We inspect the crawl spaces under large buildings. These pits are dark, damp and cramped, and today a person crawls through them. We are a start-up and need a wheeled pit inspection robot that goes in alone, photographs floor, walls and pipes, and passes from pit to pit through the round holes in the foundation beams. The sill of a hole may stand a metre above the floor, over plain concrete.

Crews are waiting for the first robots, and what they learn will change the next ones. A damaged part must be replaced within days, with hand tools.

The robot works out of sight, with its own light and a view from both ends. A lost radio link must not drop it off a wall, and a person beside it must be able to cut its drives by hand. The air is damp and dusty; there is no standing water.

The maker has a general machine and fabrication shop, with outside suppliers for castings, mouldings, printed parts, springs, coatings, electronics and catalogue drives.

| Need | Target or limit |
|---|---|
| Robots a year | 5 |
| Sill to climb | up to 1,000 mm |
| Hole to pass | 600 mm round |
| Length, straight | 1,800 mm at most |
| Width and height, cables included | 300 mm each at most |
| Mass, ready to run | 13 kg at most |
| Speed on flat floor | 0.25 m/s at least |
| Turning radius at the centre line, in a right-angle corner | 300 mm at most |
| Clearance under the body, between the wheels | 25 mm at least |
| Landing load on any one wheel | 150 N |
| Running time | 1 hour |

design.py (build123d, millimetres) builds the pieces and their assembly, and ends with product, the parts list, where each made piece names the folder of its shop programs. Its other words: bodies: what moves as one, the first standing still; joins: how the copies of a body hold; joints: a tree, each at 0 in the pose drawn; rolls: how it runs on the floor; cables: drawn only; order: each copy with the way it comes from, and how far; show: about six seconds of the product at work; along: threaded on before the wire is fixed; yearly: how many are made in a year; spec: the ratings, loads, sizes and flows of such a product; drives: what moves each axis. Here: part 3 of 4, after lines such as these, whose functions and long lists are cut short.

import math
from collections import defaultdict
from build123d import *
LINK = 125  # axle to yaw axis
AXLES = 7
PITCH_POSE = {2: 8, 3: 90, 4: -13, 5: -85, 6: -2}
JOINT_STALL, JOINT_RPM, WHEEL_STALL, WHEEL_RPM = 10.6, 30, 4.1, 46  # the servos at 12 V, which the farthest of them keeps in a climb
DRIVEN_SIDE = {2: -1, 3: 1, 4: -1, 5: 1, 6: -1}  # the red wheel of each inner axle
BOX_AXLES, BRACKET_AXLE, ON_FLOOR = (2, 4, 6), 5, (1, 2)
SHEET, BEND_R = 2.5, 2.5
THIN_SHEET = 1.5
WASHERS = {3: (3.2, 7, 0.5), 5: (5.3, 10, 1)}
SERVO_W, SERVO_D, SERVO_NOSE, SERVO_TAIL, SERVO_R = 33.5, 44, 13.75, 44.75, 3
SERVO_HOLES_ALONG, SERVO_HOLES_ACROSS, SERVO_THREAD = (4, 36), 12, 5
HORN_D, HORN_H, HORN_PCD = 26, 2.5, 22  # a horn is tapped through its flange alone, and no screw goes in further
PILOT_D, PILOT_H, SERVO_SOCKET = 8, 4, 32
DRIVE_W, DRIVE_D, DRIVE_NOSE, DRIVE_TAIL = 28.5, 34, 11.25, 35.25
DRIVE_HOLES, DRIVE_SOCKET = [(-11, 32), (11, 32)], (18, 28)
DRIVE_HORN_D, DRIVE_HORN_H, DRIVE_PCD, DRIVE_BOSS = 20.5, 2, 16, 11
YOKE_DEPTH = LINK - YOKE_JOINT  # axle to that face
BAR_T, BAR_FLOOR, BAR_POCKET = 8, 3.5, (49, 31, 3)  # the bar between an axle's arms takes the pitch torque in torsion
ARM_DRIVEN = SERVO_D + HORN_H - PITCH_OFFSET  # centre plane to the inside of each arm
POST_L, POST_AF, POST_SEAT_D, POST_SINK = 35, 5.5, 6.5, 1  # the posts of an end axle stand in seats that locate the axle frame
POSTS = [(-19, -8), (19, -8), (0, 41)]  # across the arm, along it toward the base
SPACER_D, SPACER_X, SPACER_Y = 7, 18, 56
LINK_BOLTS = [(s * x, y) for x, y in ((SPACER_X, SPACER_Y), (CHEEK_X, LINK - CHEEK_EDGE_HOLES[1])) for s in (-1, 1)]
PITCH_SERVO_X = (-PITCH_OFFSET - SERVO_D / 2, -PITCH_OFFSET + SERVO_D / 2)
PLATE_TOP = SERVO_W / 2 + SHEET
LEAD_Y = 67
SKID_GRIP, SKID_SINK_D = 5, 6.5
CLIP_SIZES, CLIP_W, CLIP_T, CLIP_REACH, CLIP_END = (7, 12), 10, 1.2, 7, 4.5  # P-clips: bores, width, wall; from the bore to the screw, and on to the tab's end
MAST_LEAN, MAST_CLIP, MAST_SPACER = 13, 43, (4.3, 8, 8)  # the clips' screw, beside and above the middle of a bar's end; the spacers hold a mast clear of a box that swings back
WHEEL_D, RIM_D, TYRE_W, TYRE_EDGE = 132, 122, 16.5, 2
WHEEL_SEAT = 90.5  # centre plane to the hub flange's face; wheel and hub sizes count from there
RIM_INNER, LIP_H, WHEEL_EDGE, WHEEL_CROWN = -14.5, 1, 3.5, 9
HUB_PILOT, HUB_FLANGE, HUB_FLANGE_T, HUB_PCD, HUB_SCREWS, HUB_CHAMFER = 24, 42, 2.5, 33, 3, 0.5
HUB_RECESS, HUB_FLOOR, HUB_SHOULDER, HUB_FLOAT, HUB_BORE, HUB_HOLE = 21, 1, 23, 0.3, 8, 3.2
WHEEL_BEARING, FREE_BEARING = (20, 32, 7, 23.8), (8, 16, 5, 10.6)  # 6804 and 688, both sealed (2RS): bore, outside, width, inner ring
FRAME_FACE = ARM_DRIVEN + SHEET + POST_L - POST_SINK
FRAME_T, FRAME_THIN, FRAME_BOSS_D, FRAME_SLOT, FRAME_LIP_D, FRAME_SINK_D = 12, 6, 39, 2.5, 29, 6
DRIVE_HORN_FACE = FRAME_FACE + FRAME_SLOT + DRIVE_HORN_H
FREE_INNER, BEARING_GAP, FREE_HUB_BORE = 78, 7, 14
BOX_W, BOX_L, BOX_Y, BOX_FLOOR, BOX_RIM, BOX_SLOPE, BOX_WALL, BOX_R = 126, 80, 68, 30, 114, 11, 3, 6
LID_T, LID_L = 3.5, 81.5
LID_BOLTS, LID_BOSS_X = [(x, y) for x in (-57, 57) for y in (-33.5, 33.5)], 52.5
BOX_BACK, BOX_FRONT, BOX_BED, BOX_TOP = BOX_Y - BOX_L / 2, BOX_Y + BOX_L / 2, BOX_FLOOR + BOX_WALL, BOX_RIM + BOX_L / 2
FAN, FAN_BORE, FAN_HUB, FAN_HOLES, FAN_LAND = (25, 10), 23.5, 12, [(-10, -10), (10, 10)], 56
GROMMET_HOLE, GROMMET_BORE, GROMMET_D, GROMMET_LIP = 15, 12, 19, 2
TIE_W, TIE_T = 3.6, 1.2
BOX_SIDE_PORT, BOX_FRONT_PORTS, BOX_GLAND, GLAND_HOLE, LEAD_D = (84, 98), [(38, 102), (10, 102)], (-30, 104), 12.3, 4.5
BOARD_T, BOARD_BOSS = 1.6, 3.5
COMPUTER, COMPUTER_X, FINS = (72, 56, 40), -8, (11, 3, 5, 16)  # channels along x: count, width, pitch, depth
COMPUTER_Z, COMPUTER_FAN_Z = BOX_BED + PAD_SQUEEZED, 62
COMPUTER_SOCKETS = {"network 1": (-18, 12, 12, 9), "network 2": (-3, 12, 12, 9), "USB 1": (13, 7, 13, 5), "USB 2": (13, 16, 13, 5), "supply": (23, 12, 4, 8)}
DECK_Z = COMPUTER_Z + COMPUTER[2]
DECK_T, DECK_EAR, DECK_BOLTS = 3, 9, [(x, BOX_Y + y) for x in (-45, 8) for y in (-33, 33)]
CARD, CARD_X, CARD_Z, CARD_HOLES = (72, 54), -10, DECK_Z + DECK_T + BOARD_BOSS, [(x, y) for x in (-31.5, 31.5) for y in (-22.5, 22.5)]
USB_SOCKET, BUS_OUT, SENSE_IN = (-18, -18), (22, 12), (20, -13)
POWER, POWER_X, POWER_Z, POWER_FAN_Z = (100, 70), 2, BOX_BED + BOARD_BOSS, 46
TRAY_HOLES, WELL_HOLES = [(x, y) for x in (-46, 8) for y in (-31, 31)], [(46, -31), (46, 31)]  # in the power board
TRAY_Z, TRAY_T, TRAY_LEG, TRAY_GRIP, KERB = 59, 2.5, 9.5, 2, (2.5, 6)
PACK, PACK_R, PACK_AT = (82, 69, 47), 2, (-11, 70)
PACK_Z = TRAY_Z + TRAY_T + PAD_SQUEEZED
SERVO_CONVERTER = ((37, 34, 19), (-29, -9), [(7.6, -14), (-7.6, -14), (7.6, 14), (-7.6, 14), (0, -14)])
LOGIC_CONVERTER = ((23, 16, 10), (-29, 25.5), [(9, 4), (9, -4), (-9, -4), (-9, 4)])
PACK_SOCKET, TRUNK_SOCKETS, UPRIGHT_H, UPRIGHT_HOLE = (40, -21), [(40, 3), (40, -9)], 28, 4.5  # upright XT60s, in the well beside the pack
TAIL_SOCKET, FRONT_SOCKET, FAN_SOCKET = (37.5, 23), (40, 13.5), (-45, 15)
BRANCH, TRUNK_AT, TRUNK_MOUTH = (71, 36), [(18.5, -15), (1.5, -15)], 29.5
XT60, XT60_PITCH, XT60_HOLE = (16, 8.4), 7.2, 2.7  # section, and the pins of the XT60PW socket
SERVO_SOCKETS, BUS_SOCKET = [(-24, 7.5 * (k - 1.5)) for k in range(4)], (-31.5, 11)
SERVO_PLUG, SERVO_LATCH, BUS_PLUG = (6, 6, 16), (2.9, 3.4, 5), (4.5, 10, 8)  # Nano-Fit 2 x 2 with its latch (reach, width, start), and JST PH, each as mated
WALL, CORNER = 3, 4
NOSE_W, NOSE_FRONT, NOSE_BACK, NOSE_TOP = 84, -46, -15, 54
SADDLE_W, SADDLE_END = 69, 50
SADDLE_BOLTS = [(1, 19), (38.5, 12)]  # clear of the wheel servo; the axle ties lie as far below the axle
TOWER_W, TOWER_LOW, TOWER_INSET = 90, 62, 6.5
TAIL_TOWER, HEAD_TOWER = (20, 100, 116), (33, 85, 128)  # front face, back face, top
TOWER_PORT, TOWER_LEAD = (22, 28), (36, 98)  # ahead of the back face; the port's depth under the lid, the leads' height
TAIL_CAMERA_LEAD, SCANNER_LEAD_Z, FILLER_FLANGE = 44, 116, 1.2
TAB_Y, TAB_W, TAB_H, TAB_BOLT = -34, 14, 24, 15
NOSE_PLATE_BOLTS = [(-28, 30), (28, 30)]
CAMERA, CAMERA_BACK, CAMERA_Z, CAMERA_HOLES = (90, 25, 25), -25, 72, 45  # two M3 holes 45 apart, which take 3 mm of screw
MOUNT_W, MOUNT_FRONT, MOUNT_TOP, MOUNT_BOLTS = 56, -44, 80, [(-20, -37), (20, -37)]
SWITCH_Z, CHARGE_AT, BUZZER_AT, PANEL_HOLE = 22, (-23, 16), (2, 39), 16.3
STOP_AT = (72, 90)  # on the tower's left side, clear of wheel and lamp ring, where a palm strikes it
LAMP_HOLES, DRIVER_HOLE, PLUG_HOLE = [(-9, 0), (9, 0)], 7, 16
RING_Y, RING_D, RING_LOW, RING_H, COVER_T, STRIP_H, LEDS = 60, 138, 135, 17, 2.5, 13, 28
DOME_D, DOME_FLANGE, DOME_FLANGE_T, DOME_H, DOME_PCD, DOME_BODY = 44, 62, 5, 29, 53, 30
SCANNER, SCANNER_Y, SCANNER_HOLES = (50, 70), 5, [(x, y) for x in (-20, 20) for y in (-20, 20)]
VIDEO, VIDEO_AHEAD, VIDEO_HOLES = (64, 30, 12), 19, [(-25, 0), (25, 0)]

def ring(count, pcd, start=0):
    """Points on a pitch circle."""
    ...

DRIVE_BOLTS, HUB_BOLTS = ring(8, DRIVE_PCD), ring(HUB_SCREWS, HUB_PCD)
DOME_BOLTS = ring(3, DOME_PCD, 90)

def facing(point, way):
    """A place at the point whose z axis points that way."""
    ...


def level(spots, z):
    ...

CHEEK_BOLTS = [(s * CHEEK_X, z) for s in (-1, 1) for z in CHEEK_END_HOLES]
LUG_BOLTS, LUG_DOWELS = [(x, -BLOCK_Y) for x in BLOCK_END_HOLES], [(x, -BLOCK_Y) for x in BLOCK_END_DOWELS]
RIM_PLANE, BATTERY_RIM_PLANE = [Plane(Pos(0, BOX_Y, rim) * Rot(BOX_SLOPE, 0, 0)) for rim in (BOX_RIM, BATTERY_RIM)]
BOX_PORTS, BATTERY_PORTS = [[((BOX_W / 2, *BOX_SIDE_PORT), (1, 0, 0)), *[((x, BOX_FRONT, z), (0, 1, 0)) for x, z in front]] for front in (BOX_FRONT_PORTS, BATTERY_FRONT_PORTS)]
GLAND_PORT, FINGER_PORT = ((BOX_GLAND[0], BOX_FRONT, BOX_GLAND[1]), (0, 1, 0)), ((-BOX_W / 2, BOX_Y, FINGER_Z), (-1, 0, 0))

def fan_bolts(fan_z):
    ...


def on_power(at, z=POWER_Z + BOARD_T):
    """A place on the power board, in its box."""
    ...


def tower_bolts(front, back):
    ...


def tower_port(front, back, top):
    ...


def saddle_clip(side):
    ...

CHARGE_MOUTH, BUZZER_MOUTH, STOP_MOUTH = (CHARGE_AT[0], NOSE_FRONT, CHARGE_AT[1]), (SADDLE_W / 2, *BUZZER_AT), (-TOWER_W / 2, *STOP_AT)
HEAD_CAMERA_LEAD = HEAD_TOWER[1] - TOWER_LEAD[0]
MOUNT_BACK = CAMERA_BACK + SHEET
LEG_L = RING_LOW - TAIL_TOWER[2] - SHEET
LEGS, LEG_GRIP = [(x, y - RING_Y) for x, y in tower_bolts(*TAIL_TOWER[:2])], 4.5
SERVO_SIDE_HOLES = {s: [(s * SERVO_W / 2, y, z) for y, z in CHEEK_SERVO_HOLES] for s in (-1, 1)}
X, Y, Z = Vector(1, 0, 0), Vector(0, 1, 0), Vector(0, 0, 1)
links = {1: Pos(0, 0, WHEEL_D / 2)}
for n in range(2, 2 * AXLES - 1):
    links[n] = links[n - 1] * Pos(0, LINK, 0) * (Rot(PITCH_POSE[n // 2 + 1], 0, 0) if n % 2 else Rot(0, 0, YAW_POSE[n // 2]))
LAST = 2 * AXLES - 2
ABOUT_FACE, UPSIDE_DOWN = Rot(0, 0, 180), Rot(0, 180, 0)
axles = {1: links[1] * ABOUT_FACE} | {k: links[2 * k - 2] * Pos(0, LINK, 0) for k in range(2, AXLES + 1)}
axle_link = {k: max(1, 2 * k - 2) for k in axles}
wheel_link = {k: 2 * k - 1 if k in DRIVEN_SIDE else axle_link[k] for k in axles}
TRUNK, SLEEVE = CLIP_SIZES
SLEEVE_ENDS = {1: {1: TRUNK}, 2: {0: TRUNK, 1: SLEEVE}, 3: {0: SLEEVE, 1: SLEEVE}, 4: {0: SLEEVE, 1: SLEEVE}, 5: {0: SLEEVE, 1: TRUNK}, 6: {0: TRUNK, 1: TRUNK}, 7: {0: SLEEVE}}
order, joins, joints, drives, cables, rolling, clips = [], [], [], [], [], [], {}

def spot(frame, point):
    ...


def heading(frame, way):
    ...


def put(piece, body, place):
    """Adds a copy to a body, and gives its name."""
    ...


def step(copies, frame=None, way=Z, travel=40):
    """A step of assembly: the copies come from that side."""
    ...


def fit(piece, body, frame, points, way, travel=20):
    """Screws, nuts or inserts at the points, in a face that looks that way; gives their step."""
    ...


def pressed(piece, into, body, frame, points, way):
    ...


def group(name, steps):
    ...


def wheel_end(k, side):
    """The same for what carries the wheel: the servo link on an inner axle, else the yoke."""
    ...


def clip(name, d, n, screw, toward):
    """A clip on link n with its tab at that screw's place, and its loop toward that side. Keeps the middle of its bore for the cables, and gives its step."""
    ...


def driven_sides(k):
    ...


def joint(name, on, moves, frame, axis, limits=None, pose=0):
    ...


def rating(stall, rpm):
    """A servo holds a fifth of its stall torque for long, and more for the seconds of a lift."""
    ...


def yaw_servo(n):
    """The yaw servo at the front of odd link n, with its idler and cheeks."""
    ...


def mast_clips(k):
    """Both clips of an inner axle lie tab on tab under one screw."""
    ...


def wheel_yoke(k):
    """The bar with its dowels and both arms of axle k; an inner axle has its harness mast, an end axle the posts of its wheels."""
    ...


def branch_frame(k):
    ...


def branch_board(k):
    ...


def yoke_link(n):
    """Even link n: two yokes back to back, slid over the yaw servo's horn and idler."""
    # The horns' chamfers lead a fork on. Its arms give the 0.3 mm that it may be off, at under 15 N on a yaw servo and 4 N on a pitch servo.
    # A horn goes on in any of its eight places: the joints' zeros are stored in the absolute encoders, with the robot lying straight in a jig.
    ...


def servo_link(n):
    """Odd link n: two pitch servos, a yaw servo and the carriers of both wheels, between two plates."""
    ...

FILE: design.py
def wheel(k, side, disc, hub):
    """Disc, tyre and hub, on a joint of their own; gives the body's name, the hub's and the steps."""
    end, right = wheel_end(k, side), side * (-1 if k == 1 else 1) > 0
    name, seat = f"wheel {k} {'right' if right else 'left'}", end * Pos(0, 0, WHEEL_SEAT)
    copies = put(disc, name, seat), put("Tyre", name, seat * Pos(0, 0, RIM_INNER + TYRE_W / 2)), put(hub, name, seat)
    joins.append([copies[1], copies[0], "glue"])
    joint(name, f"link {wheel_link[k]}", name, seat, Z if right else -Z)
    if k in ON_FLOOR:
        rolling.append([name, copies[1]])
    return name, copies[2], [step(copies[0]), step(copies[1], end, -Z), step(copies[2], end, -Z), fit("Tapping screw", name, seat, level(HUB_BOLTS, -HUB_FLANGE_T), -Z)]


def driven_wheel(k, side):
    n, end, inner = wheel_link[k], wheel_end(k, side), k in DRIVEN_SIDE
    name, hub, steps = wheel(k, side, "Red wheel", "Drive hub")
    seat = end * Pos(0, 0, FRAME_FACE + FRAME_T - WHEEL_BEARING[2])
    frame = put("Drive frame" if inner else "Axle frame", n, end * Pos(0, 0, FRAME_FACE))
    rings = [put("Wheel bearing outer", n, seat), put("Wheel bearing inner", name, seat)]
    unit = [put("Wheel servo", n, end * Pos(0, 0, FRAME_FACE + FRAME_SLOT)), put("Wheel horn", name, end * Pos(0, 0, DRIVE_HORN_FACE))]
    joins.append([rings[0], frame, "press"])  # by its outer ring, on the bench
    # A stepped mandrel in the bearing centres the servo by its horn's pilot while its two screws are tightened.
    drive = group(f"drive of {name}", [step(frame), step(rings, end), step(unit, end, -Z), fit("Button screw M2.5x8", n, end, level(DRIVE_HOLES, FRAME_FACE + FRAME_THIN), Z)])
    order.extend([step(drive, end, Z, 45), fit("Cap screw M4x12" if inner else "Cap screw M3x10", n, end, level(LUG_BOLTS if inner else POSTS, FRAME_FACE + FRAME_THIN), Z)])
    order.extend([step(group(name, steps), end), fit("Cap screw M2x16", name, end, level(DRIVE_BOLTS, WHEEL_SEAT + HUB_FLOOR), Z, 30)])
    drives.append({"joint": name, "by": unit, **rating(WHEEL_STALL, WHEEL_RPM)})


def free_wheel(k, side):
    n, end, width = wheel_link[k], wheel_end(k, side), FREE_BEARING[2]
    name, hub, steps = wheel(k, side, "Black wheel", "Free hub")
    for z, way in ((FREE_INNER, -Z), (FREE_INNER + width + BEARING_GAP, Z)):
        rings = [put("Free bearing outer", name, end * Pos(0, 0, z)), put("Free bearing inner", n, end * Pos(0, 0, z))]
        joins.append([rings[0], hub, "press"])
        steps.append(step(rings, end, way, 15))
        if z == FREE_INNER:
            steps.append(step(put("Bearing spacer", n, end * Pos(0, 0, z + width)), end))
    outer = FREE_INNER + 2 * width + BEARING_GAP
    order.append(step(put("Bearing spacer", n, end * Pos(0, 0, FREE_INNER - BEARING_GAP)), end))
    order.extend([step(group(name, steps), end), fit("Washer M5", n, end, [(0, 0, outer)], Z), fit("Button screw M5x8", n, end, [(0, 0, outer + WASHERS[5][2])], Z)])


PORT_DEPTH = WALL + GROMMET_LIP + TIE_W


def tied(n, frame, point, way):
    """A tie round the harness, just inside the grommet at that point: the strain relief."""
    return {"put": [put("Cable tie", n, frame * facing(Vector(point) - Vector(way) * PORT_DEPTH, way))], "in_place": "tied"}


def box_ports(k):
    return BATTERY_PORTS if k == BOX_AXLES[0] else BOX_PORTS


def box_rim(k):
    return links[2 * k - 1] * (BATTERY_RIM_PLANE if k == BOX_AXLES[0] else RIM_PLANE).location


def mount_box(k, piece, inserts, fan_z):
    """The empty box ahead of axle k, with its inserts and its fan; gives its link, that link's frame and the box."""
    n = 2 * k - 1
    frame, shell = links[n], put(piece, n, links[n])
    steps = [step(shell), pressed("Insert", shell, n, box_rim(k), level(LID_BOLTS, 0), Z), pressed("Insert", shell, n, frame, inserts, Z),
             step(put("Fan", n, frame * Pos(BOX_WALL - BOX_W / 2, BOX_Y, fan_z) * Rot(0, 90, 0)), frame, Z, 90), fit("Tapping screw", n, frame, fan_bolts(fan_z), -X)]
    order.extend([step(group(f"box {k}", steps), frame), fit("Button screw M3x12", n, frame, level(LINK_BOLTS, PLATE_TOP + SKID_GRIP), Z, 120)])
    return n, frame, shell


def shut_box(k, lid):
    """The harness drops into the slots with its grommets on, and the lid's tongues follow."""
    n = 2 * k - 1
    order.extend(step(put("Grommet", n, links[n] * facing(point, way)), links[n], Z, 60) for point, way in box_ports(k))
    order.extend([*[tied(n, links[n], point, way) for point, way in box_ports(k)], step(put(lid, n, links[n]), links[n], Z, 30),
                  fit("Lid screw", n, box_rim(k), level(LID_BOLTS, LID_T), Z)])


def battery_box(k):
    n, frame, _ = mount_box(k, "Battery box", [on_power(at, POWER_Z) for at in TRAY_HOLES + WELL_HOLES], POWER_FAN_Z)
    card = put("Power board", n, frame * Pos(*on_power((0, 0), POWER_Z)))
    parts = [put(piece, n, frame * Pos(*on_power(at))) for piece, at in (("Servo converter", SERVO_CONVERTER[1]), ("Logic converter", LOGIC_CONVERTER[1]),
                                                                          *[("Upright connector", at) for at in (PACK_SOCKET, *TRUNK_SOCKETS)])]
    tray, pad = put("Pack tray", n, frame * Pos(0, 0, TRAY_Z)), put("Box pad", n, frame * Pos(*PACK_AT, TRAY_Z + TRAY_T))
    joins.extend([*[[part, card, "solder"] for part in parts], [pad, tray, "glue"]])
    order.extend([step(group("power board", [step(card), step(parts, frame)]), frame, Z, 100), fit("Button screw M3x6", n, frame, [on_power(at) for at in WELL_HOLES], Z, 100),
                  step(tray, frame, Z, 100), fit("Button screw M3x8", n, frame, [on_power(at, POWER_Z + BOARD_T + TRAY_GRIP) for at in TRAY_HOLES], Z, 100),
                  step(pad, frame, Z, 70), step(put("Battery pack", n, frame * Pos(*PACK_AT, PACK_Z)), frame, Z, 70)])
    shut_box(k, "Battery lid")

def computer_box(k, above, entry):
    """A computer under the deck, and a board on it."""
    n, frame, shell = mount_box(k, "Equipment box", level(DECK_BOLTS, DECK_Z), COMPUTER_FAN_Z)
    card, (mouth, out) = frame * Pos(CARD_X, BOX_Y, CARD_Z), GLAND_PORT
    pad, deck = put("Box pad", n, frame * Pos(COMPUTER_X, BOX_Y, BOX_BED)), put("Box deck", n, frame * Pos(0, 0, DECK_Z))
    joins.append([pad, shell, "glue"])
    gland = group(f"gland {k}", [step(put(entry, n, frame * facing(mouth, out))), fit(f"{entry} nut", n, frame, [Vector(mouth) - Y * BOX_WALL], -Y, 12)])
    order.extend([step(pad, frame, Z, 100), step(put("Computer", n, frame * Pos(COMPUTER_X, BOX_Y, COMPUTER_Z)), frame, Z, 100),
                  step(group(f"deck {k}", [step(deck), pressed("Insert", deck, n, card, level(CARD_HOLES, 0), Z)]), frame, Z, 50),
                  fit("Button screw M3x8", n, frame, level(DECK_BOLTS, DECK_Z + DECK_T), Z, 50),
                  step(put(above, n, card), frame, Z, 50), fit("Button screw M3x6", n, card, level(CARD_HOLES, BOARD_T), Z, 45), step(gland, frame)])
    shut_box(k, "Box lid")


def end_housing(k, piece, tower, fittings):
    """The housing on an end axle, with depth camera and video computer; fittings gives the steps for what only this end has."""
    n, frame, (front, back, top) = axle_link[k], axles[k] * ABOUT_FACE, tower
    shell = put(piece, n, frame)
    mount, lens = frame * Pos(0, MOUNT_BACK, NOSE_TOP) * ABOUT_FACE, frame * Pos(0, CAMERA_BACK, CAMERA_Z) * Rot(90, 0, 0)
    bracket = put("Camera bracket", n, mount)
    camera = group(f"camera {k}", [
        step(bracket), pressed("Clinch nut", bracket, n, frame, level(MOUNT_BOLTS, NOSE_TOP + SHEET), Z),
        step([put("Depth camera", n, lens), put("Camera window", n, lens * Pos(0, 0, CAMERA[2] - 2))], frame, -Y),
        *[fit(name, n, frame, [(s * CAMERA_HOLES / 2, MOUNT_BACK + y, CAMERA_Z) for s in (-1, 1)], Y) for name, y in (("Washer M3", 0), ("Button screw M3x6", WASHERS[3][2]))]])
    steps = [step(shell), pressed("Insert", shell, n, frame, level(tower_bolts(front, back), top), Z)]
    steps += [pressed("Insert", shell, n, frame, [(s * ARM_DRIVEN, y, z) for y, z in SADDLE_BOLTS], X * s) for s in (-1, 1)]
    mouth, hold, ((which, d),) = tower_port(*tower), Vector(saddle_clip(1 if k == 1 else -1)), SLEEVE_ENDS[k].items()
    steps += [pressed("Insert", shell, n, frame, [hold], Y), step(camera, frame, -Y), fit("Button screw M3x8", n, frame, level(MOUNT_BOLTS, NOSE_TOP - WALL), -Z, 10),
              step(put("Video computer", n, frame * Pos(0, back - VIDEO_AHEAD, TOWER_LOW + WALL)), frame, Z, 70),
              fit("Button screw M3x8", n, frame, [(x, back - VIDEO_AHEAD + y, TOWER_LOW) for x, y in VIDEO_HOLES], -Z),
              *fittings(n, frame),
              step(put("Nose plate", n, frame * Pos(0, 0, -THIN_SHEET)), frame, -Z), fit("Tapping screw", n, frame, level(NOSE_PLATE_BOLTS, -THIN_SHEET), -Z)]
    steps += [fit("Tapping screw", n, frame, [(s * (NOSE_W / 2 + THIN_SHEET), TAB_Y, TAB_BOLT)], X * s) for s in (-1, 1)]
    order.extend([step(group(piece.lower(), steps), frame), step([put("Axle tie", n, frame * facing((-ARM_DRIVEN, y, -z), X)) for y, z in SADDLE_BOLTS], frame, -Z)])
    order.extend(fit("Button screw M3x8", n, frame, [(s * (ARM_DRIVEN + SHEET), y, up * z) for y, z in SADDLE_BOLTS for up in (1, -1)], X * s) for s in (-1, 1))
    order.extend([step(put("Grommet", n, frame * facing(mouth, X)), frame), tied(n, frame, mouth, X), step(put("Port filler", n, frame * Pos(*mouth)), frame),
                  clip((k, which), d, n, (frame, hold, Y), -Z), fit("Button screw M3x6", n, frame, [hold + Y * CLIP_T], Y, 12)])
    return frame


def tail_fittings(n, frame):
    switch = put("Main switch", n, frame * facing((0, NOSE_FRONT, SWITCH_Z), -Y))
    steps = [{"put": [switch], "path": [[0, 20, 0], [0, 0, -40]]}, fit("Switch nut", n, frame, [(0, NOSE_FRONT, SWITCH_Z)], -Y)]
    for piece, nut, mouth, way in (("Charge socket", "Socket nut", CHARGE_MOUTH, -Y), ("Buzzer", "Button nut", BUZZER_MOUTH, X), ("Stop button", "Button nut", STOP_MOUTH, -X)):
        steps += [fit(piece, n, frame, [mouth], way, 30), fit(nut, n, frame, [Vector(mouth) - way * WALL], -way, 12 if way == -Y else 25)]
    return steps


def head_fittings(n, frame):
    return [step(put("Head lamp", n, frame * Pos(0, NOSE_FRONT, SWITCH_Z) * Rot(90, 0, 0)), frame, -Y),
            fit("Button screw M3x8", n, frame, [(x, NOSE_FRONT + WALL, SWITCH_Z) for x, _ in LAMP_HOLES], Y, 10),
            step(put("Laser scanner", n, frame * Pos(0, SCANNER_Y, NOSE_TOP)), frame, Z, 80),
            fit("Button screw M3x8", n, frame, [(x, SCANNER_Y + y, NOSE_TOP - WALL) for x, y in SCANNER_HOLES], -Z, 10)]


def lamp_ring(frame):
    drum = frame * Pos(0, RING_Y, RING_LOW)
    cover = drum * Pos(0, 0, RING_H)
    carrier, strip = put("Lamp carrier", 1, drum), put("LED strip", 1, drum * Pos(0, 0, (RING_H - STRIP_H) / 2))
    joins.append([strip, carrier, "glue"])
    order.append(step(put("Tower lid", 1, frame * Pos(0, 0, TAIL_TOWER[2])), frame))
    order.extend([step(group("lamp ring", [step(carrier), step(strip, frame)]), frame), fit("Button screw M3x12", 1, drum, level(LEGS, LEG_GRIP - LEG_L), Z, 60),
                  step(put("Lamp cover", 1, cover), frame), step(put("Dome camera", 1, cover * Pos(0, 0, COVER_T)), frame),
                  fit("Dome screw", 1, cover, level(DOME_BOLTS, COVER_T + DOME_FLANGE_T - 2), Z)])


first = yaw_servo(1)
order.extend([*first, step(wheel_yoke(1), links[1], -Y), fit("Button screw M3x8", 1, axles[1], [(x, BAR_FLOOR - YOKE_DEPTH, z) for x, z in CHEEK_BOLTS], Y, 10), *branch_board(1)])
for n in range(2, LAST + 1):
    servo_link(n) if n % 2 else yoke_link(n)
lamp_ring(end_housing(1, "Tail housing", TAIL_TOWER, tail_fittings))
head = end_housing(AXLES, "Head housing", HEAD_TOWER, head_fittings)
order.extend([step(put("Scanner guard", LAST, head * Pos(0, 0, HEAD_TOWER[2])), head), fit("Button screw M3x6", LAST, head, level(tower_bolts(*HEAD_TOWER[:2]), HEAD_TOWER[2] + THIN_SHEET), Z)])
battery_box(2)
computer_box(4, "Bus board", "Gland")
computer_box(6, "Radio", "Nylon gland")  # the front box is lifted on the longest lever
for k in DRIVEN_SIDE:
    mast_clips(k)
for k in axles:
    for side in (-1, 1):
        driven_wheel(k, side) if side in driven_sides(k) else free_wheel(k, side)

# ================================================================ cables
# Rails
#   Pack: one of 22.2 V 5 Ah, through an XT60 and a 25 A fuse; it gives 14 A in a climb and 21 A at most. It is charged in place, with 25.2 V 2.5 A from the socket
#   on the tail's nose, through a diode and a 4 A fuse. To change it, the battery lid comes off and its one plug out.
#   Gauge: the pack's voltage, taken behind the main switch and ahead of the converters, goes by 47k and the gauge line to 5k6 on the bus board: 2.68 V when full, 1.92 V at the
#   converters' floor of 18 V. The radio reports it. At 21.6 V at rest the buzzer warns and the robot turns back; under 21 V it starts no climb; at 19.8 V, or if the line reads 0, it lies down.
#   Servo rail: 13.8 V from the 33 A converter, whatever the pack's charge, through a 30 A fuse and the relay. Two 14 AWG trunks with XT60s (30 A), one to the tail and one
#   to the head, run from branch board to branch board. A climb draws 18 A and leaves 12.9 V at axle 5. The computer keeps the sum under 24 A: two pitch pairs at
#   their full 8.8 A each leave 6.4 A, which it shares out among the other servos.
#   Logic rail: 12 V from the 5 A converter, behind a 4 A fuse and the main switch. It feeds both computers, both video computers, the three fans, the scanner, the head lamp,
#   the LED ring, the radio and the relay's coil, 3.9 A in all. The cameras and the bus board take 5 V from USB.
# Drives and inputs
#   Every servo has its driver and encoder inside, and no brake. Each takes power and RS-485 from the nearest branch board, by a 20 AWG lead with a latching 6.5 A plug, behind a
#   slow 6.3 A fuse of its own: the wheel servo and both pitch servos of that axle, and the yaw servo ahead. The limit of each is its stall current, 4.4 A or 2.3 A.
#   A joint servo's lead forks into both of its sockets, which bear 3 A each. The floor sensor hangs on the yaw servo's second plug.
#   The bus board drives the RS-485 pair, past a TVS array at its socket, and biases it while nobody sends; the pair runs in the harness beside the trunk, and leaves it for each branch board.
#   Ethernet: tail video computer, by the white lead, to the control computer (box 4); that to the image computer (box 6); that to the head video computer.
#   USB: depth and dome cameras to their video computers, bus board to the control computer, scanner and radio to the image computer.
#   The buzzer hangs on the digital output of the tail's video computer, which the control computer commands by Ethernet.
# Stopping
#   The relay's coil and the converter's remote input hang on one loop: logic rail, stop button, out to box 6, the radio's make contact, and back. The drives run only while it is closed.
#   Cut: the stop button, the main switch, the radio's cut command, a radio without power, a broken core or a loose plug each switch the converter off and then open the relay;
#   either of the two alone kills the drives. The relay's break contact puts 0.47 ohm across the rail, so that the motors brake the chain as it sinks.
#   Hold: on a radio stop, a lost link or a software fault the wheels stop and the joints hold under power. The radio has its own feed, and keeps its contact shut while a computer restarts.
#   Test: at each start the radio opens its contact once, and the bus board, which reads both sides of the relay, must see both fall; that finds a stuck contact or a bridged loop.
#   The relay closes first and the converter ramps up after it, so the contact switches no current. The buzzer sounds before the robot moves.
# Cores
#   Tail to box 2: main switch, stop button, logic rail, charge. Box 2 to axles 2 and 1: trunk, RS-485.
#   Box 2, past axles 3 and 4, to box 4: trunk, RS-485, logic rail, the white lead, the sense and gauge lines, the stop loop's pair. Box 4 to axles 5 and 6: trunk, RS-485.
#   Box 4 to box 6: logic rail, Ethernet, the stop loop's pair; the trunk and RS-485 from axle 6 join this sleeve, and pass through box 6 to axle 7. Box 6 to the head: logic rail, Ethernet.
#   The harness is made on the bench, with its forks crimped and its plugs and glands on, and is laid into open slots.
#   Its sleeves are loose braid, in which the cores slide; none of them is over 4 mm thick, and no loop is tighter than four times that.
#   The four short loops from a box over the yaw joint ahead of it have leads of 7 mm at most, which bend on 25 mm or more at both ends of the joint's range.
#   At an axle each sleeve ends in a boot of glue-lined shrink tube, which bonds its cores and is 1 mm thicker than the clip that squeezes it. From there the wires lie still.
NETWORK, CORE_WIRE, LEAD, WIRE = 4, 3.4, 3, 2
BLACK_SLEEVE, RED_WIRE, WHITE_LEAD, SERVO_LEAD, BUS_PAIR = "#131316 rubber", "red rubber", "white rubber", "#b0262a rubber", "#1f7f7a rubber"
POLES = ((-1, RED_WIRE), (1, BLACK_SLEEVE))


def cable(d, finish, *stations):
    """Stations are (link, point in that link), with a direction where one is fixed; elsewhere the cable runs parallel to its neighbours' chord."""
    points = [Vector(spot(links[n], p)) for n, p, *_ in stations]
    chords = [points[min(i + 1, len(points) - 1)] - points[max(i - 1, 0)] for i in range(len(points))]
    cables.append({"d": d, "finish": finish, "through": [[f"link {n}", list(point), heading(links[n], way[0]) if way else list(chord.normalized())]
                                                         for (n, _, *way), point, chord in zip(stations, points, chords)]})


def on_branch(k, at, above=0):
    """A place on the branch board of axle k, in its link."""
    return spot(links[axle_link[k]].inverse() * branch_frame(k), (*at, BOARD_T + above))


def clipped(name, way, shift=(0, 0, 0), past=CLIP_W / 2 + 2):
    """The stations through a clip, that way."""
    n, middle = clips[name]
    return [(n, Vector(middle) + Vector(shift) + way * past * s, way) for s in (-1, 1)]


def sleeve_end(k, which, way):
    """The stations through the clip at which a sleeve ends, away from the branch board or toward it."""
    return clipped((k, which), (Z if k in DRIVEN_SIDE else X) * way)


def port(k, which, way, shift=(0, 0, 0)):
    """Behind a grommet and its tie, in the box at axle k."""
    point, out = box_ports(k)[which]
    return 2 * k - 1, Vector(point) - Vector(out) * PORT_DEPTH + Vector(shift), Vector(out) * way


def outside(k, which, way):
    """The stations through a grommet, outward or inward."""
    point, out = box_ports(k)[which]
    return [port(k, which, way), (2 * k - 1, Vector(point) + Vector(out) * GROMMET_LIP, Vector(out) * way)][::way]


def shifted(stations, shift):
    return [(n, Vector(point) + Vector(shift), *way) for n, point, *way in stations]


def yaw_loop(start, stations, end, leads=((TRUNK, (0, 0, 0)),)):
    """The loop over one yaw joint is too short for a thick sleeve. Its leads, as (diameter, lane), flex each on its own between two boots, which fill grommet and clip."""
    for d, lane in leads:
        cable(d, BLACK_SLEEVE, *shifted([*start, *stations, *end], lane))
    for boot in (start, end):
        cable(SLEEVE, BLACK_SLEEVE, *boot)


def on_card(at):
    return CARD_X + at[0], BOX_Y + at[1], CARD_Z + BOARD_T


def computer(k, socket, way):
    """The stations from a computer's socket through its plug, outward or inward."""
    y, z, *_ = COMPUTER_SOCKETS[socket]
    return [(2 * k - 1, (COMPUTER_X + COMPUTER[0] / 2 + x, BOX_Y + y, COMPUTER_Z + z), X * way) for x in (-8, 12)][::way]


def gland(k, way):
    """The stations through a box's gland, outward or inward."""
    return [(2 * k - 1, (BOX_GLAND[0], BOX_FRONT + y, BOX_GLAND[1]), Y * way) for y in (-8, 22)][::way]


TAIL_PORT, TAIL_LEAD = tower_port(*TAIL_TOWER)[1:], (TAIL_TOWER[1] - TOWER_LEAD[0], TOWER_LEAD[1])
HEAD_PORT, HEAD_LEAD = [(LINK - y, z) for y, z in (tower_port(*HEAD_TOWER)[1:], (HEAD_TOWER[1] - TOWER_LEAD[0], SCANNER_LEAD_Z))]
SIDE, INSIDE = TOWER_W / 2, TOWER_W / 2 - PORT_DEPTH
# The harness, from the tail to the head; each loop is held at both ends, and is long enough for the whole range of the joints that it crosses.
cable(SLEEVE, BLACK_SLEEVE, (1, (INSIDE, *TAIL_PORT), X), (1, (SIDE + 4, *TAIL_PORT), X), (1, (86, 91, 66)), (1, (107, 117, 20)), (2, (113, 30, -18)), (3, (113, -45, -42)), (2, (113, 153, -53)),
      (2, (102, 220, -29)), (4, (74, 23, 6)), (2, (50, 267, 81)), *outside(2, 1, -1))
cable(SLEEVE, BLACK_SLEEVE, *outside(2, 0, 1), (3, (105, 102, 83)), (3, (113, 114, 33)), (3, (109, 78, 3)), (3, (112, -24, 16)), (3, (138, -60, 45)), (2, (131, 46, 73)), (2, (97, 45, 81)), *sleeve_end(2, 1, -1))
cable(TRUNK, BLACK_SLEEVE, *sleeve_end(2, 0, 1), (2, (69, 13, 92)), (2, (92, -21, 95)), (1, (95, 84, 55)), (1, (59, 64, 44)), *sleeve_end(1, 1, -1))
BATTERY_LOOP = [(3, (46, 138, 114)), (3, (52, 170, 152)), (3, (51, 206, 148)), (3, (40, 217, 115)), (4, (29, 60, 79))]
TRUNK_LANE, FRONT_LANE, WHITE_LANE = (2.4, 0, 0), (-3.4, -2, -2), (-3.4, 2, 2)
yaw_loop(outside(2, 2, 1), BATTERY_LOOP, sleeve_end(3, 0, -1), [(TRUNK, TRUNK_LANE), (NETWORK, FRONT_LANE)])
cable(SLEEVE, BLACK_SLEEVE, *sleeve_end(3, 1, 1), (4, (50, 70, 82)), (4, (73, 40, 94)), (4, (113, -18, 99)), (5, (135, 140, 156)), (5, (118, 175, 133)), (6, (81, 41, 94)), *sleeve_end(4, 0, -1))
cable(SLEEVE, BLACK_SLEEVE, *sleeve_end(4, 1, 1), (6, (96, 45, 79)), (6, (128, 37, 72)), (7, (135, -92, 17)), (7, (111, -57, -8)), (7, (111, -1, -3)), (7, (114, 57, 33)), (7, (103, 81, 77)), *outside(4, 0, -1))
yaw_loop(outside(4, 1, 1), [(8, (49, 8, 101)), (8, (83, 38, 116)), (8, (74, 70, 129)), (8, (41, 80, 119)), (8, (25, 60, 88))], sleeve_end(5, 0, -1))
TRUNK_FORK = (10, (84, 84, 98), (1, 3, 0))  # the trunk from axle 6 joins the sleeve here, and crosses pitch 6 in its loop beside the wheel
cable(SLEEVE, BLACK_SLEEVE, *outside(4, 2, 1), (7, (0, 215, 77)), (9, (2, -50, 36)), (9, (2, -12, 82)), (9, (5, 42, 98)), (9, (20, 106, 94)), (10, (68, 41, 104)), TRUNK_FORK, (10, (98, 113, 83)),
      (11, (122, 11, 22)), (11, (131, 65, 15)), (11, (120, 98, 67)), *outside(6, 0, -1))
cable(TRUNK, BLACK_SLEEVE, *sleeve_end(5, 1, 1), (8, (33, 94, 76), Y), (8, (32, 140, 54)), (9, (16, -12, 36)), *clipped("bracket", -X), (9, (-68, 23, 38)), (9, (-52, 77, 54)), (10, (16, -7, 70)), (10, (52, 23, 85)),
      *sleeve_end(6, 0, -1))
cable(TRUNK, BLACK_SLEEVE, *sleeve_end(6, 1, 1), TRUNK_FORK)
yaw_loop(outside(6, 1, 1), [(12, (53, 26, 104)), (12, (89, 47, 81)), (12, (79, 64, 49))], sleeve_end(7, 0, -1))
yaw_loop(outside(6, 2, 1), [(12, (-5, 13, 89)), (12, (-42, 10, 55)), (12, (-81, 19, 62)), (12, (-85, 48, 88))], [(LAST, (-x, *HEAD_PORT), X) for x in (SIDE + GROMMET_LIP, INSIDE)])
# The white Ethernet lead from the tail's video computer, with its coupler; at axle 3 it enters the sleeve that leads to the control computer.
VIDEO_TOP = TOWER_LOW + WALL + VIDEO[2]
COUPLER = [(2, (114, 12, 22)), (2, (119, 58, -3))]
cable(NETWORK, WHITE_LEAD, (1, (22, TAIL_LEAD[0] + 6, VIDEO_TOP), Z), (1, (SIDE - 3, *TAIL_LEAD), X), (1, (78, 82, 90)), (2, (102, -22, 54)), *COUPLER, (3, (122, -4, -36)),
      (3, (106, 76, -26)), (3, (56, 132, 36)), (3, (24, 138, 78)), (3, (32, 144, 112)), *shifted([*BATTERY_LOOP[1:], *sleeve_end(3, 0, -1)], WHITE_LANE))
cable(13, "#c9c9d4 plastic", *COUPLER)
# Leads of the depth cameras, the video computers' supply, and the head's Ethernet.
TAIL_ARC = [(-57, -28, 90), (-60, 10, 110), (-60, 34, 104)]
HEAD_LOOP = [(-62, -32, 84), (-80, -26, 104), (-78, -23, 130), (-57, -22, 139), (-38, -22, 124), (-35, -21, 92), (-40, -6, 66), (-52, 20, 72), (-57, 39, 94)]
for n, turn, tower, lead, spare in ((1, links[1], TAIL_TOWER, TAIL_CAMERA_LEAD, TAIL_ARC), (LAST, head, HEAD_TOWER, HEAD_CAMERA_LEAD, HEAD_LOOP)):
    end, video, (_, y, z) = links[n].inverse() * turn, tower[1] - VIDEO_AHEAD, tower_port(*tower)
    at = lambda *point: spot(end, point)
    inward = Vector(heading(end, X))
    cable(LEAD, BLACK_SLEEVE, (n, at(-CAMERA[0] / 2, CAMERA_BACK - 10, CAMERA_Z), -inward), *[(n, at(*p)) for p in spare],
          (n, at(-SIDE, lead, TOWER_LEAD[1]), inward), (n, at(-26, lead + 4, 95)), (n, at(-12, video - 10, VIDEO_TOP), -Z))
    for s, finish in POLES:
        cable(WIRE, finish, (n, at(INSIDE, y + 3, z + s), -inward), (n, at(26 - s, video + 8, VIDEO_TOP), -Z))
cable(NETWORK, WHITE_LEAD, (LAST, (-INSIDE, *HEAD_PORT), X), (LAST, (-12, HEAD_PORT[0] + 2, VIDEO_TOP), -Z))
# Through the glands: the scanner's lead to the image computer, and the bus, which enters the sleeve at its clip on axle 5.
cable(LEAD, BLACK_SLEEVE, *computer(6, "USB 2", 1), (11, (52, 76, 68)), (11, (42, 70, 98)), (11, (4, 68, 104)), (11, (-22, 82, 104)), *gland(6, 1), (11, (-52, 146, 112)), (12, (-66, 58, 122)),
      (12, (-SIDE, *HEAD_LEAD), X), (12, (-22, 81, 92)), (12, (-8, 90, 42)), (12, (0, LINK - SCANNER_Y - 11, 35)), (12, (0, LINK - SCANNER_Y, NOSE_TOP), Z))
cable(LEAD, BLACK_SLEEVE, (7, on_card(BUS_OUT), Z), (7, (0, 78, 103)), (7, (-20, 82, 104)), *gland(4, 1), (8, (-35, 34, 94)), (8, (-34, 52, 70)), (8, (-12, 58, 66)), (8, (14, 54, 76)), (8, (29, 50, 66)), sleeve_end(5, 0, -1)[0])
# From each sleeve the two trunk wires go to their connector, and the RS-485 pair to the bus socket; the other cores pass axles 3 and 4.
for k, ends in SLEEVE_ENDS.items():
    n, toward, bend = axle_link[k], -1 if k == 1 else 1, 3 * CORE_WIRE
    for which in ends:
        (x, y), (_, end, way) = TRUNK_AT[which if k in DRIVEN_SIDE else 1], sleeve_end(k, which, 1)[0]
        for s, finish in POLES:
            cup = Vector(on_branch(k, (x - s * XT60_PITCH / 2, y + TRUNK_MOUTH), XT60[1] / 2))
            if k in DRIVEN_SIDE:  # they run along the bar, below a box that swings back
                lane, beside = cup.Y + (4 * which - 2 - s) * CORE_WIRE / 2, end + Y * -s * CORE_WIRE / 2
                run = [(n, (cup.X + bend, lane, cup.Z + bend), X), (n, (beside.X - bend, beside.Y, cup.Z + bend), X)]
                cable(CORE_WIRE, finish, (n, cup, Z), *run[run[1][1][0] - run[0][1][0] < bend:], (n, beside, way))
            else:
                cable(CORE_WIRE, finish, (n, cup, Z), (n, end - Z * s * toward * CORE_WIRE / 2, way))
        plug = Vector(on_branch(k, (BUS_SOCKET[0], BUS_SOCKET[1] + 4 * which - 2), BUS_PLUG[2]))
        rise = [(n, plug + Vector(0, 7 * toward, 7), Z)]
        if k in BOX_AXLES and which:
            rise, over = [(n, plug + Vector(4, 7, 8), (X + Z).normalized())], [(n, (70, 62, 24))]
        elif k in BOX_AXLES:
            over = [(n, (plug.X, plug.Y, 23), -Y), (n, (55, end.Y + 12, 22)), (n, (68, end.Y, 23), X)]
        elif k in DRIVEN_SIDE:
            over = [] if which else [(n, (plug.X + 2, end.Y + 10, 25), -Y)]
        else:
            over = [(n, (22, end.Y + 2, 27), -X), (n, (12, end.Y + 2, 27), -X), (n, (4, end.Y + 2, 35), Z)] if k == AXLES else [(n, (-10, end.Y + 2, end.Z - 6))]
        cable(WIRE, BUS_PAIR, (n, plug, Y * toward), *rise, *over, (n, end + (X * 2 if k in DRIVEN_SIDE else Y * 2 * toward), way))
for k in (3, 4):
    (n, back, _), (_, front, _) = sleeve_end(k, 0, 1)[0], sleeve_end(k, 1, 1)[0]
    cable(NETWORK, BLACK_SLEEVE, (n, back + X * 3, -Z), (n, (back + front) / 2 + X * 3 - Z * MAST_LEAN, Y), (n, front + X * 3, Z))


def servo_plug(k, which):
    return Vector(on_branch(k, SERVO_SOCKETS[which], SERVO_PLUG[2]))


def wheel_socket(k, side, up):
    """In the upper or the lower flank of a wheel servo."""
    point = (up * side * (DRIVE_W / 2 - 5), DRIVE_SOCKET[0], FRAME_FACE + FRAME_SLOT - DRIVE_SOCKET[1])
    return wheel_link[k], Vector(spot(links[wheel_link[k]].inverse() * wheel_end(k, side), point)), Z * -up


def joint_lead(*stations, sockets, way):
    """A joint servo's lead, which forks at its last station into both sockets."""
    n, fork, onward = stations[-1]
    cable(LEAD, SERVO_LEAD, *stations)
    for socket in sockets:
        cable(WIRE, SERVO_LEAD, (n, fork, onward), (n, socket, way))


# Servo leads of the end axles: down from the plugs, and under the arms.
for k, toward in ((1, -1), (AXLES, 1)):
    n = axle_link[k]
    for which, side in enumerate((1, -1)):
        plug, (_, socket, way) = servo_plug(k, which), wheel_socket(k, side, -1)
        across = [(n, (-12 * toward, socket.Y - 16 * toward, -25))] * which
        cable(LEAD, SERVO_LEAD, (n, plug, Y * toward), (n, plug + Vector(-4 * toward * which, 9 * toward, -9), -Z), *across,
              (n, (socket.X - 11 * side * toward, socket.Y - 4 * toward, -28)), (n, socket - Z * 8, way), (n, socket, way))
joint_lead((1, servo_plug(1, 2), -Y), (1, (-14, 43.5, 2)), (1, (-4, 47, -12)), (1, (0, 62, -24.5), Y), (1, (0, 80, -27), Y),
           sockets=[(0, LINK - SERVO_SOCKET + s * 3.5, -SERVO_D / 2) for s in (-1, 1)], way=Z)
# The four servo leads of an inner axle cross the pitch joint side by side. Their slack lies in the yoke; from the clip on the link they lie still.
for k, side in DRIVEN_SIDE.items():
    n, pitch, middle = 2 * k - 1, PITCH_POSE[k], Vector(clips[k, "leads"][1])
    for which, (dx, dz) in enumerate(((-1, -1), (1, -1), (-1, 1), (1, 1))):
        plug, shift = servo_plug(k, which), Vector(dx, 0, dz) * 1.4
        x = plug.X + 1 + (dx * 3.4 + dz * 1.7)
        if pitch > 45:
            low = plug.Z / 2 - 37
            slack = [((x, plug.Y + 9, plug.Z - 9), -Z), ((x, plug.Y + 9, low), -Z), ((x, plug.Y + 19, low - 10), Y), ((x, plug.Y + 29, low), Z)]
        elif pitch > -45:
            low = plug.Z / 2 - 21
            slack = [((x, plug.Y + 9, plug.Z - 9), -Z), ((x, plug.Y + 18, low - 9), Y), ((x, plug.Y + 27, low), Z), ((x, LINK - 23, 12), Z)]
        else:
            slack = [((x, plug.Y + 14, plug.Z + 3),), ((x, LINK - 27, 14),), ((x, LINK - 8, 29), Y)]
        across = [(n - 1, plug, Y), *[(n - 1, *station) for station in slack], (n, (x, -2, middle.Z), Y), *clipped((k, "leads"), Y, shift, CLIP_W / 2)]
        if which == 3:
            socket = wheel_socket(k, side, 1)
            turn = [(n, (44, 50, 26), -X), (n, (-32, 46, 25), -X)] if side < 0 else [(n, (30, 54, 25), X)]
            cable(LEAD, SERVO_LEAD, *across, *turn, (n, (48 * side, 32, 24), -Y), (n, socket[1] + Vector(0, 11, 15), -Y), socket)
            continue
        lane = LEAD * (-1, 1, 0)[which]
        if side < 0:
            down = [(n, (40, 61 + lane, middle.Z + 1)), (n, (12, LEAD_Y + lane, 27), -X), (n, (0, LEAD_Y + lane, 15), -Z)]
        else:
            down = [(n, (4 + lane, 56, 28)), (n, (lane, LEAD_Y, 15), -Z)]
        if which == (1 if side < 0 else 2):
            joint_lead(*across, *down, sockets=[(s * 3.5, YOKE_DEPTH + 3, 0) for s in (-1, 1)], way=Y)
        else:
            x1 = sorted(side * at for at in PITCH_SERVO_X)[(which == 0) == (side < 0)]
            joint_lead(*across, *down, (n, (0.8 * x1, 64 if abs(x1) > SPACER_X else 56, 0), Vector(math.copysign(1, x1), -1, 0).normalized()), sockets=[(x1, SERVO_TAIL - 3, s * 3.5) for s in (-1, 1)], way=-Y)
    cable(WIRE, BLACK_SLEEVE, (n, (-3.5, YOKE_DEPTH + 6, -4), -Y), (n, (-2, LEAD_Y + 2, -10)), (n, (0, LEAD_Y, -PLATE_TOP), -Z))
# In the well of the battery box: the pack's lead, both trunks, and the leads to the tail and to the front.
UPRIGHT_TOP, PACK_END = POWER_Z + BOARD_T + UPRIGHT_H, PACK_AT[0] + PACK[0] / 2
for s, finish in POLES:
    cup = lambda at: (3, on_power((at[0] + s * XT60_PITCH / 2, at[1]), UPRIGHT_TOP), Z)
    cable(CORE_WIRE, finish, cup(PACK_SOCKET), (3, (45.5 + 2 * s, 47, 80 + 2 * s), Z), (3, (PACK_END, 47, 94 + 3 * s), -X))
    cable(CORE_WIRE, finish, cup(TRUNK_SOCKETS[0]), (3, (42 + 2.5 * s, 76, 87 - s)), port(2, 0, 1, (0, 0, -s * CORE_WIRE / 2)))
    cable(CORE_WIRE, finish, cup(TRUNK_SOCKETS[1]), (3, (38 + 2 * s, 65, 94)), (3, (37 + 2 * s, 82, 104)), port(2, 2, 1, (s * CORE_WIRE / 2, 0, 1.5)))
cable(NETWORK, BLACK_SLEEVE, (3, on_power(FRONT_SOCKET), Z), (3, (42, 82, 70)), (3, (42, 87, 91)), port(2, 2, 1, (0, 0, -3)))
cable(LEAD, BLACK_SLEEVE, (3, on_power(TAIL_SOCKET), Z), (3, (42, 88, 71), Z), port(2, 1, 1))
cable(WIRE, BUS_PAIR, port(2, 0, -1, (0, 4, 0)), port(2, 2, 1, (4, 0, -2)))  # the RS-485 pair goes on to the tail
FAN_BACK = BOX_WALL - BOX_W / 2 + FAN[1]
cable(WIRE, RED_WIRE, (3, (FAN_BACK - 3, BOX_Y + FAN[0] / 2, POWER_FAN_Z + 5), Y), (3, (-50, 88, 53)), (3, (-44, 86, 52)), (3, on_power(FAN_SOCKET), -Z))
# In the computer boxes: the trunk passes through, and the other cores go down the free end to the computer's sockets.
for k in BOX_AXLES[1:]:
    n = 2 * k - 1
    for s, finish in POLES:
        cable(CORE_WIRE, finish, port(k, 0, -1, (0, 2, 2 + s * CORE_WIRE / 2)), port(k, 1, 1, (0, 0, s * CORE_WIRE / 2)))
    cable(LEAD, BLACK_SLEEVE, *computer(k, "supply", 1), (n, (51, 93, 60)), (n, (44, 89, 84)), port(k, 0, 1, (0, 2, -4)))
    cable(LEAD, BLACK_SLEEVE, port(k, 0, -1, (0, -1, 3)), (n, (26, 84, 107)), port(k, 2, 1, (2, 0, 2)))  # the logic rail and the stop loop go on
    cable(NETWORK, WHITE_LEAD, *computer(k, "network 1", 1), (n, (54, 52, 62)), (n, (42, 64, 86)), (n, (42, 76, 96)), port(k, 0, 1, (0, -3, -1)))
    cable(NETWORK, WHITE_LEAD, *computer(k, "network 2", 1), (n, (53, 66, 61), Z), (n, (34, 74, 88)), (n, (16, 86, 100)), port(k, 2, 1, (0, 0, -2)))
    cable(LEAD, BLACK_SLEEVE, *computer(k, "USB 1", 1), (n, (56, 74, 56)), (n, (52, 50, 80)), (n, (24, 48, 101)), (n, (-14, 50, 103), -X), (n, on_card(USB_SOCKET), -Z))
    cable(LEAD, BLACK_SLEEVE, port(k, 0, -1, (0, -3, 3)), (n, (26, 79, 101)), (n, on_card(BUS_OUT), -Z))  # the bus, or the radio's feed and the stop loop
    cable(WIRE, RED_WIRE, (n, (FAN_BACK - 5, BOX_Y, COMPUTER_FAN_Z - FAN[0] / 2), -Z), (n, (COMPUTER_X - COMPUTER[0] / 2, BOX_Y, COMPUTER_Z + 6), X))
cable(WIRE, BLACK_SLEEVE, port(4, 0, -1, (0, -3, 0)), (7, (36, 70, 101)), (7, (17, 58, 100)), (7, on_card(SENSE_IN), -Z))  # the sense and gauge lines
# Inside the tail and the head: main switch, charge socket, stop button, buzzer and head lamp.
for s, finish in POLES:
    cable(WIRE, RED_WIRE, (1, (s * 4, NOSE_FRONT + 18, SWITCH_Z), Y), (1, (s * 4, 20, 26)), (1, (s * 4 + 8, 36, 66)), (1, (22 + s, 62, 86)), (1, (INSIDE, TAIL_PORT[0] - 3, TAIL_PORT[1] + s * 2), X))
    cable(WIRE, finish, (1, (CHARGE_AT[0] + s * 1.5, NOSE_FRONT + 13, CHARGE_AT[1]), Y), (1, (-16 + s * 1.5, 20, 24)), (1, (-6 + s * 1.5, 38, 68)), (1, (12 + s * 1.5, 66, 88)),
          (1, (INSIDE, TAIL_PORT[0] - 1, TAIL_PORT[1] + s * 4), X))
    cable(WIRE, RED_WIRE, (1, (26 - SIDE, STOP_AT[0], STOP_AT[1] + s * 3), X), (1, (INSIDE, TAIL_PORT[0] + 1, TAIL_PORT[1] + s * 3), X))
    cable(WIRE, finish, (1, (SADDLE_W / 2 - 26, BUZZER_AT[0] + s * 3, BUZZER_AT[1]), -X), (1, (-4 - s, 18, 42)), (1, (-10 - s * 1.5, 34, 66)), (1, (-8 - s * 1.5, 56, 86)), (1, (4 - s * 1.5, 70, VIDEO_TOP), -Z))
    cable(WIRE, finish, (LAST, (s * 2, LINK - NOSE_FRONT, SWITCH_Z), -Y), (LAST, (s * 2, LINK - NOSE_FRONT - 14, SWITCH_Z), -Y), (LAST, (s * 2 + 8, 100, 26)), (LAST, (s * 2 + 8, 84, 70)),
          (LAST, (-14, 70, 102 + s)), (LAST, (-INSIDE, HEAD_PORT[0] + 3, HEAD_PORT[1] + 2 + s), -X))
    cable(WIRE, finish, (LAST, (s * 4, LINK - SCANNER_Y, NOSE_TOP), -Z), (LAST, (s * 4, LINK - SCANNER_Y - 8, 41)), (LAST, (s * 3, 92, 42)), (LAST, (s * 3, 82, 74)),
          (LAST, (-18, 70, 96 + s)), (LAST, (-INSIDE, HEAD_PORT[0] + 3, HEAD_PORT[1] - 2 + s), -X))
cable(LEAD, BLACK_SLEEVE, (1, (-2, TAIL_TOWER[1] - VIDEO_AHEAD + 2, VIDEO_TOP), Z), (1, (-2, RING_Y, TAIL_TOWER[2]), Z), (1, (-2, RING_Y, RING_LOW + RING_H + COVER_T - 10), Z))

for s, finish in POLES:
    cable(WIRE, finish, (1, (INSIDE, TAIL_PORT[0] + s * 1.2, TAIL_PORT[1]), -X), (1, (3, RING_Y + s * 1.2, TAIL_TOWER[2] - 4), Z), (1, (3, RING_Y + s * 1.2, RING_LOW), Z),
          (1, (10 + s * 1.2, RING_Y + 22, RING_LOW + 4.5)), (1, (s * 1.1, RING_Y + RING_D / 2, RING_LOW + RING_H / 2), Y))


# ================================================================ pieces
def made(material, finish, folder=None, **more):
    return {"folder": folder, "material": material, "finish": finish, **more}


def tapped(d, pitch, points, way, depth, male=False):
    """Threads that start at the points, in a face that looks that way."""
    return [{"male": male, "d": d, "pitch": pitch, "from": list(p), "to": list(Vector(p) - Vector(way) * depth)} for p in points]


def unit(name, grams, finish="black plastic", material="ABS", **more):
    return {"bought": name, "grams": grams, "finish": finish, "material": material, **more}


SHEET_ALLOY, BAR_ALLOY = "aluminium 5052-H32", "aluminium 6061-T6"
BRIGHT, DARK, BLACK, STAINLESS = "aluminium", "#232327 anodised", "#1d1d21 plastic", "stainless steel"
JOINT_SERVO = "bus servo 12 V 4.4 A, 10.6 N m, 272:1, 12-bit encoder, RS-485 (XM540-W270 size)"
WHEEL_SERVO = "bus servo 12 V 2.3 A, 4.1 N m, 353:1, 12-bit encoder, RS-485 (XM430-W350 size)"
DEPTH_CAMERA = "stereo depth camera 90 x 25 x 25, USB 5 V 2 W"
HORN_THREADS = tapped(2.5, 0.45, level(ring(8, HORN_PCD), 0), Z, HORN_H)
SCREWS = {
    "Button screw M2.5x5": ("ISO7380", 2.5, 5), "Button screw M2.5x6": ("ISO7380", 2.5, 6), "Button screw M2.5x8": ("ISO7380", 2.5, 8),
    "Button screw M3x6": ("ISO7380", 3, 6), "Button screw M3x8": ("ISO7380", 3, 8), "Button screw M3x12": ("ISO7380", 3, 12), "Button screw M3x20": ("ISO7380", 3, 20),
    "Button screw M5x8": ("ISO7380", 5, 8),
    "Cap screw M2x16": ("ISO4762", 2, 16), "Cap screw M2.5x8": ("ISO4762", 2.5, 8), "Cap screw M3x10": ("ISO4762", 3, 10), "Cap screw M4x10": ("ISO4762", 4, 10),
    "Cap screw M4x12": ("ISO4762", 4, 12), "Cap screw M4x20": ("ISO4762", 4, 20),
    "Lid screw": ("ISO10642", 3, 8), "Tapping screw": ("TAPPING", 2.9, 9.5), "Dome screw": ("TAPPING", 2.9, 13)}
pieces = {
    "Yaw yoke": made(SHEET_ALLOY, BRIGHT),
    "Pitch bar": made(BAR_ALLOY, BRIGHT),
    "End bar": made(BAR_ALLOY, BRIGHT),
    "Pitch arm": made(BAR_ALLOY, BRIGHT),
    "End arm": made(BAR_ALLOY, BRIGHT),
    "Axle tie": made(BAR_ALLOY, DARK),
    "Link plate": made(SHEET_ALLOY, DARK),
    "Yaw cheek": made(BAR_ALLOY, DARK),
    "Link spacer": made(BAR_ALLOY, DARK),
    "Belly skid": made("acetal (POM)", BLACK),
    "Tail skid": made("acetal (POM)", BLACK),
    "Harness bracket": made(SHEET_ALLOY, BRIGHT),
    "Servo shield": made(SHEET_ALLOY, BRIGHT),
    "Harness mast": made(SHEET_ALLOY, DARK),
    "Axle frame": made(BAR_ALLOY, DARK),
    "Drive frame": made(BAR_ALLOY, DARK),
    "Drive block": made(BAR_ALLOY, DARK),
    "Stub carrier": made(BAR_ALLOY, BRIGHT),
    "Drive hub": made(BAR_ALLOY, DARK),
    "Free hub": made(BAR_ALLOY, DARK),
    "Stub axle": made("stainless steel 303", STAINLESS),
    "Bearing spacer": made("stainless steel 303", STAINLESS),
    "Red wheel": made("PA12", "#b3202a plastic", "wheel"),
    "Black wheel": made("PA12", BLACK, "wheel"),
    "Tyre": made("rubber NR", "#85868a rubber"),
    "Equipment box": made("PA12", BLACK),
    "Box lid": made("PA12", BLACK),
    "Battery box": made("PA12", BLACK),
    "Battery lid": made("PA12", BLACK),
    "Pack tray": made("PA12", BLACK),
    "Box pad": made("foam", "black foam"),
    "Box deck": made("PA12", BLACK),
    "Tail housing": made("PA12", BLACK),
    "Head housing": made("PA12", BLACK),
    "Port filler": made("PA12", BLACK),
    "Nose plate": made(SHEET_ALLOY, BRIGHT),
    "Camera bracket": made(SHEET_ALLOY, DARK),
    "Tower lid": made(SHEET_ALLOY, BRIGHT),
    "Scanner guard": made(SHEET_ALLOY, DARK),
    "Lamp carrier": made("PA12", "white plastic"),
    "Lamp cover": made("PA12", "#a9abc0 plastic"),
    "Branch board": made("FR4", "green"),
    "Power board": made("FR4", "green"),
    "Bus board": made("FR4", "green"),
    "Joint servo": unit(JOINT_SERVO, 157, material="aluminium", threads=[t for s in (-1, 1) for t in tapped(2.5, 0.45, SERVO_SIDE_HOLES[s], X * s, SERVO_THREAD)]),
    "Joint horn": unit(JOINT_SERVO, 8, BRIGHT, "aluminium", threads=HORN_THREADS),
    "Idler": unit("idler disc with bearing, for the joint servo", 9, BRIGHT, "aluminium", threads=HORN_THREADS),
    "Wheel servo": unit(WHEEL_SERVO, 78, material="aluminium", threads=tapped(2.5, 0.45, level(DRIVE_HOLES, 0), Z, 6)),
    "Wheel horn": unit(WHEEL_SERVO, 4, BRIGHT, "aluminium", threads=tapped(2, 0.4, level(ring(8, DRIVE_PCD), 0), Z, DRIVE_HORN_H)),
    "Wheel bearing outer": {"bought": "BEARING 6804"},
    "Wheel bearing inner": {"bought": "BEARING 6804"},
    "Free bearing outer": {"bought": "BEARING 688"},
    "Free bearing inner": {"bought": "BEARING 688"},
    "Axle post": unit("hex spacer M3 x 35, tapped at both ends", 2, DARK, "aluminium", threads=tapped(3, 0.5, [(0, 0, POST_L)], Z, 8) + tapped(3, 0.5, [(0, 0, 0)], -Z, 8)),
    "Battery pack": unit("lithium-ion battery pack 22.2 V 5 Ah 30 A, six 21700 cells in a hard case, with balancing protection board and thermistor", 510, "#27408b plastic"),
    "Servo converter": unit("step-down converter 18-32 V to 13.8 V 33 A, with heat sink, soft start, current limit and remote input", 60, BRIGHT, "aluminium"),
    "Logic converter": unit("step-down converter 18-32 V to 12 V 5 A, with heat sink", 10, BRIGHT, "aluminium"),
    "Computer": unit("embedded computer 9-19 V 10 W with heat sink, two Ethernet and two USB sockets and a fan header", 190, "dark grey paint", "aluminium"),
    "Fan": unit("fan 25 x 25 x 10, 12 V 0.5 W, 1.6 l/s", 7),
    "Video computer": unit("video computer 9-19 V 2 W, with Ethernet, two USB sockets and one digital output 12 V 0.1 A", 35, threads=tapped(3, 0.5, level(VIDEO_HOLES, 0), -Z, 6)),
    "Radio": unit("wireless LAN and radio stop module with printed antennas, 9-19 V 2 W, USB, one make contact 30 V 1 A that opens without power", 30, "green plastic"),
    "Floor sensor": unit("infrared range sensor 12 V 0.2 W, RS-485", 3),
    "Depth camera": unit(DEPTH_CAMERA, 65, BRIGHT, "aluminium", threads=tapped(3, 0.5, [(s * CAMERA_HOLES / 2, 0, 0) for s in (-1, 1)], -Z, 4)),
    "Camera window": unit(DEPTH_CAMERA, 7, "#0c0d10 plastic", "glass"),
    "Dome camera": unit("fisheye dome camera, USB 5 V 1 W", 60, "#15151c plastic"),
    "LED strip": unit("LED strip, cool white, 12 V 4 W", 15, "#eef2ff plastic", "PET"),
    "Laser scanner": unit("laser range scanner 12 V 3.6 W, 270 degrees", 130, threads=tapped(3, 0.5, level(SCANNER_HOLES, 0), -Z, 6)),
    "Head lamp": unit("LED spot lamp 12 V 3 W", 30, BRIGHT, "aluminium", threads=tapped(3, 0.5, level(LAMP_HOLES, 0), -Z, 6)),
    "Stop button": unit("latching stop button 16 mm, one break contact 30 V 3 A", 18, "#a01822 plastic", threads=tapped(16, 1, [(0, 0, 0)], Z, 10, male=True)),
    "Buzzer": unit("panel buzzer 16 mm, 12 V 0.2 W", 14, "#a01822 plastic", threads=tapped(16, 1, [(0, 0, 0)], Z, 10, male=True)),
    "Charge socket": {"bought": "JACK 5.5x2.1", "finish": "black plastic"},
    "Socket nut": unit("panel nut M8x1", 0.8, "chrome", "brass", threads=tapped(8, 1, [(0, 0, 2)], Z, 2)),
    "Button nut": unit("panel nut M16x1", 2, threads=tapped(16, 1, [(0, 0, 3)], Z, 3)),
    "Main switch": unit("toggle switch 30 V 6 A, M6 bushing", 5, "chrome", "brass", threads=tapped(6, 0.75, [(0, 0, 5)], Z, 8, male=True)),
    "Switch nut": unit("panel nut M6x0.75", 0.4, "chrome", "brass", threads=tapped(6, 0.75, [(0, 0, 1.6)], Z, 1.6)),
    "Trunk connector": unit("XT60 connector, right-angle socket with plug, 30 A", 7, "#f0502a plastic", "PA6"),
    "Upright connector": unit("XT60 connector, upright socket with plug, 30 A", 7, "#f0502a plastic", "PA6"),
    "Servo connector": unit("Nano-Fit connector 2 x 2, upright socket with latching plug, 6.5 A", 1, material="PA6"),
    "Bus connector": unit("JST PH connector, four poles, upright socket with plug, 2 A", 0.4, "white plastic", "PA6"),
    "Sleeve clip": unit(f"rubber-lined P-clip {SLEEVE} mm, for M3", 2.5, "blackened steel", "stainless steel 304"),
    "Trunk clip": unit(f"rubber-lined P-clip {TRUNK} mm, for M3", 1.8, "blackened steel", "stainless steel 304"),
    "Mast spacer": unit("aluminium spacer {} x {} x {}".format(*MAST_SPACER), 0.8, DARK, "aluminium"),
    "Grommet": unit("slit rubber grommet 15 x 12, for a 3 mm wall", 1, "black rubber", "rubber EPDM"),
    "Sheet grommet": unit("slit rubber grommet 15 x 12, for a 2.5 mm wall", 1, "black rubber", "rubber EPDM"),
    "Gland": {"bought": "GLAND M12", "finish": "chrome"},
    "Gland nut": {"bought": "ISO4035 M12x1.5", "finish": STAINLESS},
    "Nylon gland": unit("nylon cable gland M12x1.5", 4, material="PA6", threads=tapped(12, 1.5, [(0, 0, 0)], Z, 8, male=True)),
